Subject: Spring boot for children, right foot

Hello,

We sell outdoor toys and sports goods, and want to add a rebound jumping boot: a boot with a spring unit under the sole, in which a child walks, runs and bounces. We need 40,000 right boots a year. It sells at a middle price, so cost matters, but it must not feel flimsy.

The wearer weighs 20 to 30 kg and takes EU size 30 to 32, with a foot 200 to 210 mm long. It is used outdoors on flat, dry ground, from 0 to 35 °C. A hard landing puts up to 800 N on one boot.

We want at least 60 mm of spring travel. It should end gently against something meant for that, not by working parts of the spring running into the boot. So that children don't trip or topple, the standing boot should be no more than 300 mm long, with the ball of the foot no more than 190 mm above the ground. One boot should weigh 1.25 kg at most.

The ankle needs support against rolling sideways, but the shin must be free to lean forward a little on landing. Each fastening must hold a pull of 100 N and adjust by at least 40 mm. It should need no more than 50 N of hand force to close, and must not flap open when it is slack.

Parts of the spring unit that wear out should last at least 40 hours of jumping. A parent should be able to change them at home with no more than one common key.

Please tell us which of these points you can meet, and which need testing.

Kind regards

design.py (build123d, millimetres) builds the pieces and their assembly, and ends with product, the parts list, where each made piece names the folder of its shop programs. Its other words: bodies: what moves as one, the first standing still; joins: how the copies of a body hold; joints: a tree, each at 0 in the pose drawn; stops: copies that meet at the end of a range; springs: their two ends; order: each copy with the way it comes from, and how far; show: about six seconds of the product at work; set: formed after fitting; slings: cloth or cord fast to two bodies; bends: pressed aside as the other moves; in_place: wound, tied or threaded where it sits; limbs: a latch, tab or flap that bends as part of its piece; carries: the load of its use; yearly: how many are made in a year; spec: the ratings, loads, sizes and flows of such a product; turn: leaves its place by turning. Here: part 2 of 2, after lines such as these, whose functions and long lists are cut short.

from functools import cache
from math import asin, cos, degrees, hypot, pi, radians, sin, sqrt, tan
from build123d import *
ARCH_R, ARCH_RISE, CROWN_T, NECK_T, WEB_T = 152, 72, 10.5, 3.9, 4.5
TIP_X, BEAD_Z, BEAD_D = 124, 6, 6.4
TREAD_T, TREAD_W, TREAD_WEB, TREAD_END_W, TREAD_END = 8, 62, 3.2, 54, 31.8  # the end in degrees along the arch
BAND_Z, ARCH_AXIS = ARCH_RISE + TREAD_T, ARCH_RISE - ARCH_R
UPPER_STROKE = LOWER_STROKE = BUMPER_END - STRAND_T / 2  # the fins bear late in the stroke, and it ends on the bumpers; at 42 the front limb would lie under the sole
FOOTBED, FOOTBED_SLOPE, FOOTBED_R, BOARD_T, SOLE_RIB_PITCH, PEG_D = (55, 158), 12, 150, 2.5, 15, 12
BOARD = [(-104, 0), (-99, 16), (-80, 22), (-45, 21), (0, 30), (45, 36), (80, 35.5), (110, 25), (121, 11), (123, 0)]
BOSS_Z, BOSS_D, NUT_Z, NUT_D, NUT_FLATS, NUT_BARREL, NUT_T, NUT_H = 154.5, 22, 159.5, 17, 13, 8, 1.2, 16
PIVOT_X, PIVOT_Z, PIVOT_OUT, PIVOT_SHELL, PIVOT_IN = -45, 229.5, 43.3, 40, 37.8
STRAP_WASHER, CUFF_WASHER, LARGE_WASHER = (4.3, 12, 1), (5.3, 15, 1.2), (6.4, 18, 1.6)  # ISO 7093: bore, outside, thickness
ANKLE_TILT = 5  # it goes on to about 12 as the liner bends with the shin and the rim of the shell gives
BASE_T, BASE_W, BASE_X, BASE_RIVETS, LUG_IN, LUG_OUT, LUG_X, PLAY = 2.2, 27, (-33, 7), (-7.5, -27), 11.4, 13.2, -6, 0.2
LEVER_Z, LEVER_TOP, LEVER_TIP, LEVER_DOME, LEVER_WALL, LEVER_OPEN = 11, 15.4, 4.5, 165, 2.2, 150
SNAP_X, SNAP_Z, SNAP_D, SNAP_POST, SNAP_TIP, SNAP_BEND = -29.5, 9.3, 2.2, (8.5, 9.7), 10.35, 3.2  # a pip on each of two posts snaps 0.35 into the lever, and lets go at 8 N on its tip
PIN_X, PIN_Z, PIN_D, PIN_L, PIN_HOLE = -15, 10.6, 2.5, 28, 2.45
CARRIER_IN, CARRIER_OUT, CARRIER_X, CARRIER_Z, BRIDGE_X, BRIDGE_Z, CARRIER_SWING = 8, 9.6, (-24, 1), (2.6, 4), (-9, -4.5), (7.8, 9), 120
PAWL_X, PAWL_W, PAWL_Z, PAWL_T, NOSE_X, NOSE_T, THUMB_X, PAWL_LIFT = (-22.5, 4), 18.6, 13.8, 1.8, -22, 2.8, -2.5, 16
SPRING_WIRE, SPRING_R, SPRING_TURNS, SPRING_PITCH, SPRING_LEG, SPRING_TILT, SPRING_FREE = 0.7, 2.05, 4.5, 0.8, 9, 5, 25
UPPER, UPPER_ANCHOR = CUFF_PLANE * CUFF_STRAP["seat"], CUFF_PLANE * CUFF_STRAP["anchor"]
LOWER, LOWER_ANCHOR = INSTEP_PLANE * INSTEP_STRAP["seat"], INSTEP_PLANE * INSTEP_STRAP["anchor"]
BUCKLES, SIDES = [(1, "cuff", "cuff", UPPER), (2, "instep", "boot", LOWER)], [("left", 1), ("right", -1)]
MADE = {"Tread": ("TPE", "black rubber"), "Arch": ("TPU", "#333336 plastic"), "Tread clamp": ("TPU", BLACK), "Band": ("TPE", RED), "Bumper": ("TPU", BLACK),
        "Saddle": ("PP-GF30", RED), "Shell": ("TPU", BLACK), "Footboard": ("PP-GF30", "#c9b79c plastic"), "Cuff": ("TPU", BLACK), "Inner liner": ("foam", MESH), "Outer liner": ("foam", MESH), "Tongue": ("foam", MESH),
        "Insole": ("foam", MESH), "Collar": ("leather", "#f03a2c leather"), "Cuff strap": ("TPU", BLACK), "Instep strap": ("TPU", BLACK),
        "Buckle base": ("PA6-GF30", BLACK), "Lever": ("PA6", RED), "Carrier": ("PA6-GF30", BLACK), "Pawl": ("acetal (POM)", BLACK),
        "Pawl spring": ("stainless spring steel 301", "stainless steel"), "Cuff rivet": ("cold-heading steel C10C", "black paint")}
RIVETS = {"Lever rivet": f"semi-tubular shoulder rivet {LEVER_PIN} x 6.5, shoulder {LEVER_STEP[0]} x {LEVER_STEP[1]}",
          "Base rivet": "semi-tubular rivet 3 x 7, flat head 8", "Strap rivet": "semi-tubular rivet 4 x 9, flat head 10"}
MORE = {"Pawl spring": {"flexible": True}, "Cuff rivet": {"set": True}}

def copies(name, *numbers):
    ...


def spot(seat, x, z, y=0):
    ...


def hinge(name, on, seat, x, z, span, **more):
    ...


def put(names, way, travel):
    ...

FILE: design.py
def buckle_steps(k, name, seat, anchor):
    out, sideways = seat.z_axis.direction, seat.y_axis.direction
    inner = [put(copies(piece, k), out, 20) for piece in ("Pawl spring", "Pawl", "Lever")]
    buckle = [{"put": copies("Carrier", k)}, *inner, put(copies("Pawl pin", k), -sideways, 35), put(copies("Buckle base", k), -out, 20),
              put(copies("Lever rivet", 2 * k - 1), sideways, 10), put(copies("Lever rivet", 2 * k), -sideways, 10)]
    return [{"group": f"{name} buckle", "steps": buckle}, put([f"@{name} buckle"], out, 20), put(copies("Base rivet", 2 * k - 1, 2 * k), -out, 10),  # all rolled with the lever open
            {"put": [f"{name.title()} strap-1"], "in_place": "threaded"},  # its free end is drawn out again to let the liner in
            put(copies("Strap washer", k), -anchor.z_axis.direction, 10), put(copies("Strap rivet", k), anchor.z_axis.direction, 15)]


def snaps(angle, *names):
    return {f"{name} snap {hand}": angle for name in names or ("cuff", "instep") for hand, _ in SIDES}


def levers(angle):
    return {joint: way * angle for _, name, _, _ in BUCKLES for joint, way in ((f"{name} lever", 1), (f"{name} carrier", -0.8))}


def landing(share):
    return {"lower arch": share * LOWER_STROKE, "upper arch": share * UPPER_STROKE, "ankle": share * ANKLE_TILT}

product = {
    "name": "Rebound jumping boot", "yearly": 40000,
    "pieces": {
        **{name: {"folder": name.lower().replace(" ", "_"), "material": material, "finish": finish, **MORE.get(name, {})} for name, (material, finish) in MADE.items()},
        **{name: {"bought": size, "finish": "zinc steel", "material": "steel", "set": True} for name, size in RIVETS.items()},
        **{name: {"bought": "large washer ISO 7093, {} x {} x {}".format(*size), "finish": "zinc steel", "material": "steel"}
           for name, size in (("Strap washer", STRAP_WASHER), ("Washer", CUFF_WASHER), ("Large washer", LARGE_WASHER))},
        "Pawl pin": {"bought": f"coiled spring pin ISO 8750, {PIN_D} x {PIN_L}", "finish": "stainless steel", "material": "stainless steel"},
        "Screw": {"bought": "ISO7380 M6x16"},
        "Tee nut": {"bought": f"slab-base tee nut M6 x {NUT_H}, knurled barrel", "finish": "zinc steel", "material": "steel",
                    "threads": [{"male": False, "d": 6, "pitch": 1, "from": [0, 0, NUT_T], "to": [0, 0, NUT_T - NUT_H]}]}},
    "bodies": {  # the upper arch is screwed to the boot at its crown, and only its tips go with the band
        "ground": ["Tread-1", "Arch-1", "Bumper-2", *copies("Tread clamp", 1, 2)], "band": ["Band-1", "Arch-2"],
        "boot": ["Shell-1", "Footboard-1", "Saddle-1", "Bumper-1", "Inner liner-1", "Outer liner-1", "Collar-1", "Tongue-1", "Insole-1", "Instep strap-1", "Buckle base-2", "Strap rivet-2", "Strap washer-2",
                 *copies("Base rivet", 3, 4), *copies("Lever rivet", 3, 4), *copies("Cuff rivet", 1, 2), *[c for piece in ("Washer", "Large washer", "Screw", "Tee nut") for c in copies(piece, 1, 2)]],
        "cuff": ["Cuff-1", "Cuff strap-1", "Buckle base-1", "Strap rivet-1", "Strap washer-1", *copies("Base rivet", 1, 2), *copies("Lever rivet", 1, 2)],
        **{f"{name} {body}": [f"{piece}-{k}" for piece in pieces] for k, name, _, _ in BUCKLES
           for body, pieces in (("lever", ["Lever", "Pawl pin"]), ("carrier", ["Carrier", "Pawl spring"]), ("pawl", ["Pawl"]))}},
    "joins": [["Tread-1", "Arch-1", "snap"], ["Bumper-2", "Arch-1", "glue"],
              ["Arch-2", "Band-1", "snap"],  # the lower arch snaps into the band in the same way
              ["Inner liner-1", "Outer liner-1", "sew"],
              *[[piece, liner, how] for piece, how in (("Collar-1", "sew"), ("Tongue-1", "sew"), ("Insole-1", "glue")) for liner in ("Inner liner-1", "Outer liner-1")],
              *[[f"Screw-{k}", f"Tee nut-{k}", "glue"] for k in (1, 2)],  # thread locker that a key undoes
              *[join for k in (1, 2) for join in ([f"Tee nut-{k}", "Shell-1", "press"], [f"Pawl pin-{k}", f"Lever-{k}", "press"],
                                                  [f"Cuff rivet-{k}", f"Washer-{k}", "stake"], [f"Strap rivet-{k}", f"Strap washer-{k}", "stake"])],
              *[[f"{rivet}-{n}", f"Buckle base-{k}", "stake"] for rivet in ("Base rivet", "Lever rivet") for k in (1, 2) for n in (2 * k - 1, 2 * k)]],
    "joints": [
        {"name": "lower arch", "type": "slide", "on": "ground", "moves": "band", "at": [0, 0, BAND_Z], "axis": [0, 0, -1], "range": [0, LOWER_STROKE]},
        {"name": "upper arch", "type": "slide", "on": "band", "moves": "boot", "at": [0, 0, BAND_Z], "axis": [0, 0, -1], "range": [0, UPPER_STROKE]},
        {"name": "ankle", "type": "hinge", "on": "boot", "moves": "cuff", "at": [PIVOT_X, 0, PIVOT_Z], "axis": [0, 1, 0], "range": [0, ANKLE_TILT]},
        # A hand swings the open lever, which has no stop; shut, it is snapped down, and the strap pulls past centre. The carrier trails on the strap as the lever opens
        *[joint for k, name, on, seat in BUCKLES for joint in (
            hinge(f"{name} lever", on, seat, 0, LEVER_Z, [0, LEVER_OPEN], holds_by="hand", after=snaps(SNAP_BEND, name)),
            hinge(f"{name} carrier", f"{name} lever", seat, PIN_X, PIN_Z, [-CARRIER_SWING, 0], after={f"{name} lever": 90}),
            hinge(f"{name} pawl", f"{name} carrier", seat, PIN_X, PIN_Z, [0, PAWL_LIFT]))]],
    "stops": [{"joint": "lower arch", "at": LOWER_STROKE, "between": ["Bumper-2", "Band-1"]},
              {"joint": "upper arch", "at": UPPER_STROKE, "between": ["Bumper-1", "Band-1"]},
              *[{"joint": f"{name} lever", "at": 0, "between": [f"Lever-{k}", f"Buckle base-{k}"]} for k, name, _, _ in BUCKLES],
              *[{"joint": f"{name} pawl", "at": PAWL_LIFT, "between": [f"Pawl-{k}", f"Carrier-{k}"]} for k, name, _, _ in BUCKLES]],
    # Band and arches share a landing; the arches, moulded as they sit, are drawn together with 70 N by the short band
    "springs": [{"copy": "Arch-1", "from": ["ground", [0, 0, TREAD_T]], "to": ["band", [0, 0, BAND_Z - BEAD_Z]]},
                {"copy": "Arch-2", "from": ["band", [0, 0, BAND_Z + BEAD_Z]], "to": ["boot", [0, 0, BAND_Z + ARCH_RISE]]},
                *[{"copy": f"Pawl spring-{k}", "from": [f"{name} carrier", spot(seat, PIN_X + SPRING_LEG, BRIDGE_Z[1] + SPRING_WIRE / 2)],
                   "to": [f"{name} pawl", spot(seat, PIN_X + SPRING_LEG, PAWL_Z - SPRING_WIRE / 2)]} for k, name, _, seat in BUCKLES]],
    "limbs": [{"name": f"{name} snap {hand}", "of": f"Buckle base-{k}", "box": [[SNAP_X - 2, min(s * CARRIER_IN, s * LUG_IN), BASE_T + 0.2], [SNAP_X + 2, max(s * CARRIER_IN, s * LUG_IN), LEVER_TOP]],
               "at": spot(seat, SNAP_X, BASE_T, s * sum(SNAP_POST) / 2), "axis": list(seat.x_axis.direction * s), "range": [0, SNAP_BEND]} for k, name, _, seat in BUCKLES for hand, s in SIDES],
    "bends": [[f"{name.title()} strap-1", f"Pawl-{k}"] for k, name, _, _ in BUCKLES],  # the strap bends and follows the pawl
    "slings": [[f"{name.title()} strap-1", on, f"{name} carrier"] for _, name, on, _ in BUCKLES],  # moulded straps, riveted at one end and caught by the pawl at the other

    "order": [
        {"put": ["Shell-1"]}, {"put": copies("Tee nut", 1, 2), "path": [[0, 0, 30], [-35, 0, 0], [0, 0, 120]]},
        {"put": ["Footboard-1"], "turn": {"at": [BOARD[-1][0], 0, FOOTBED[1]], "axis": [0, 1, 0], "angle": 28}, "from": [-1, 0, 0.62], "travel": 220}, *buckle_steps(2, "instep", LOWER, LOWER_ANCHOR),
        {"group": "cuff", "steps": [{"put": ["Cuff-1"]}, *buckle_steps(1, "cuff", UPPER, UPPER_ANCHOR)]}, put(["@cuff"], (-0.3, 0, 1), 100),
        put(["Washer-1"], (0, 1, 0), 10), put(["Cuff rivet-1"], (0, -1, 0), 20), put(["Washer-2"], (0, -1, 0), 10), put(["Cuff rivet-2"], (0, 1, 0), 20),
        *[put(names, (0, 0, -1), 40) for names in (["Saddle-1"], ["Arch-2"], ["Bumper-1"], copies("Large washer", 1, 2), copies("Screw", 1, 2))],
        {"put": ["Band-1"], "in_place": "opened"},  # stretched over the tips
        {"group": "lower arch", "steps": [{"put": ["Arch-1"]}, put(["Bumper-2"], (0, 0, 1), 30), put(["Tread-1"], (0, 0, -1), 30), *[
            {**put(copies("Tread clamp", k), (s, 0, 1), 10), "turn": {"at": [0, 0, BAND_Z - ARCH_AXIS], "axis": [0, -s, 0], "angle": 30}} for k, s in ((1, -1), (2, 1))]]},
        put(["@lower arch"], (0, 0, -1), 30),
        {"group": "liner", "steps": [{"put": ["Inner liner-1"]}, put(["Insole-1"], (0, -1, 0), 50), put(["Outer liner-1"], (0, -1, 0), 50),
                                     put(["Collar-1"], (-1, 0, 0), 100), put(["Tongue-1"], (0, 0, 1), 150)]},
        {"put": ["@liner"], "path": [[-20, 0, 15], [0, 0, 200]]}],  # folded toe first into the open boot
    "show": [*[{"move": move, "seconds": t} for move, t in ((snaps(SNAP_BEND), 0.1), (levers(75), 0.9), (levers(0), 0.9), (snaps(0), 0.1))],
             *[{"move": landing(share), "seconds": 0.6} for share in (0.3, 0, 0.55, 0)]],
    "carries": [{"on": ["Insole-1"], "newtons": 900, "at": [0, 0, 176]}],  # a landing; the wearer balances over the crown of the arch
    "spec": {"size": [270, None, 390], "grams": 975},
}
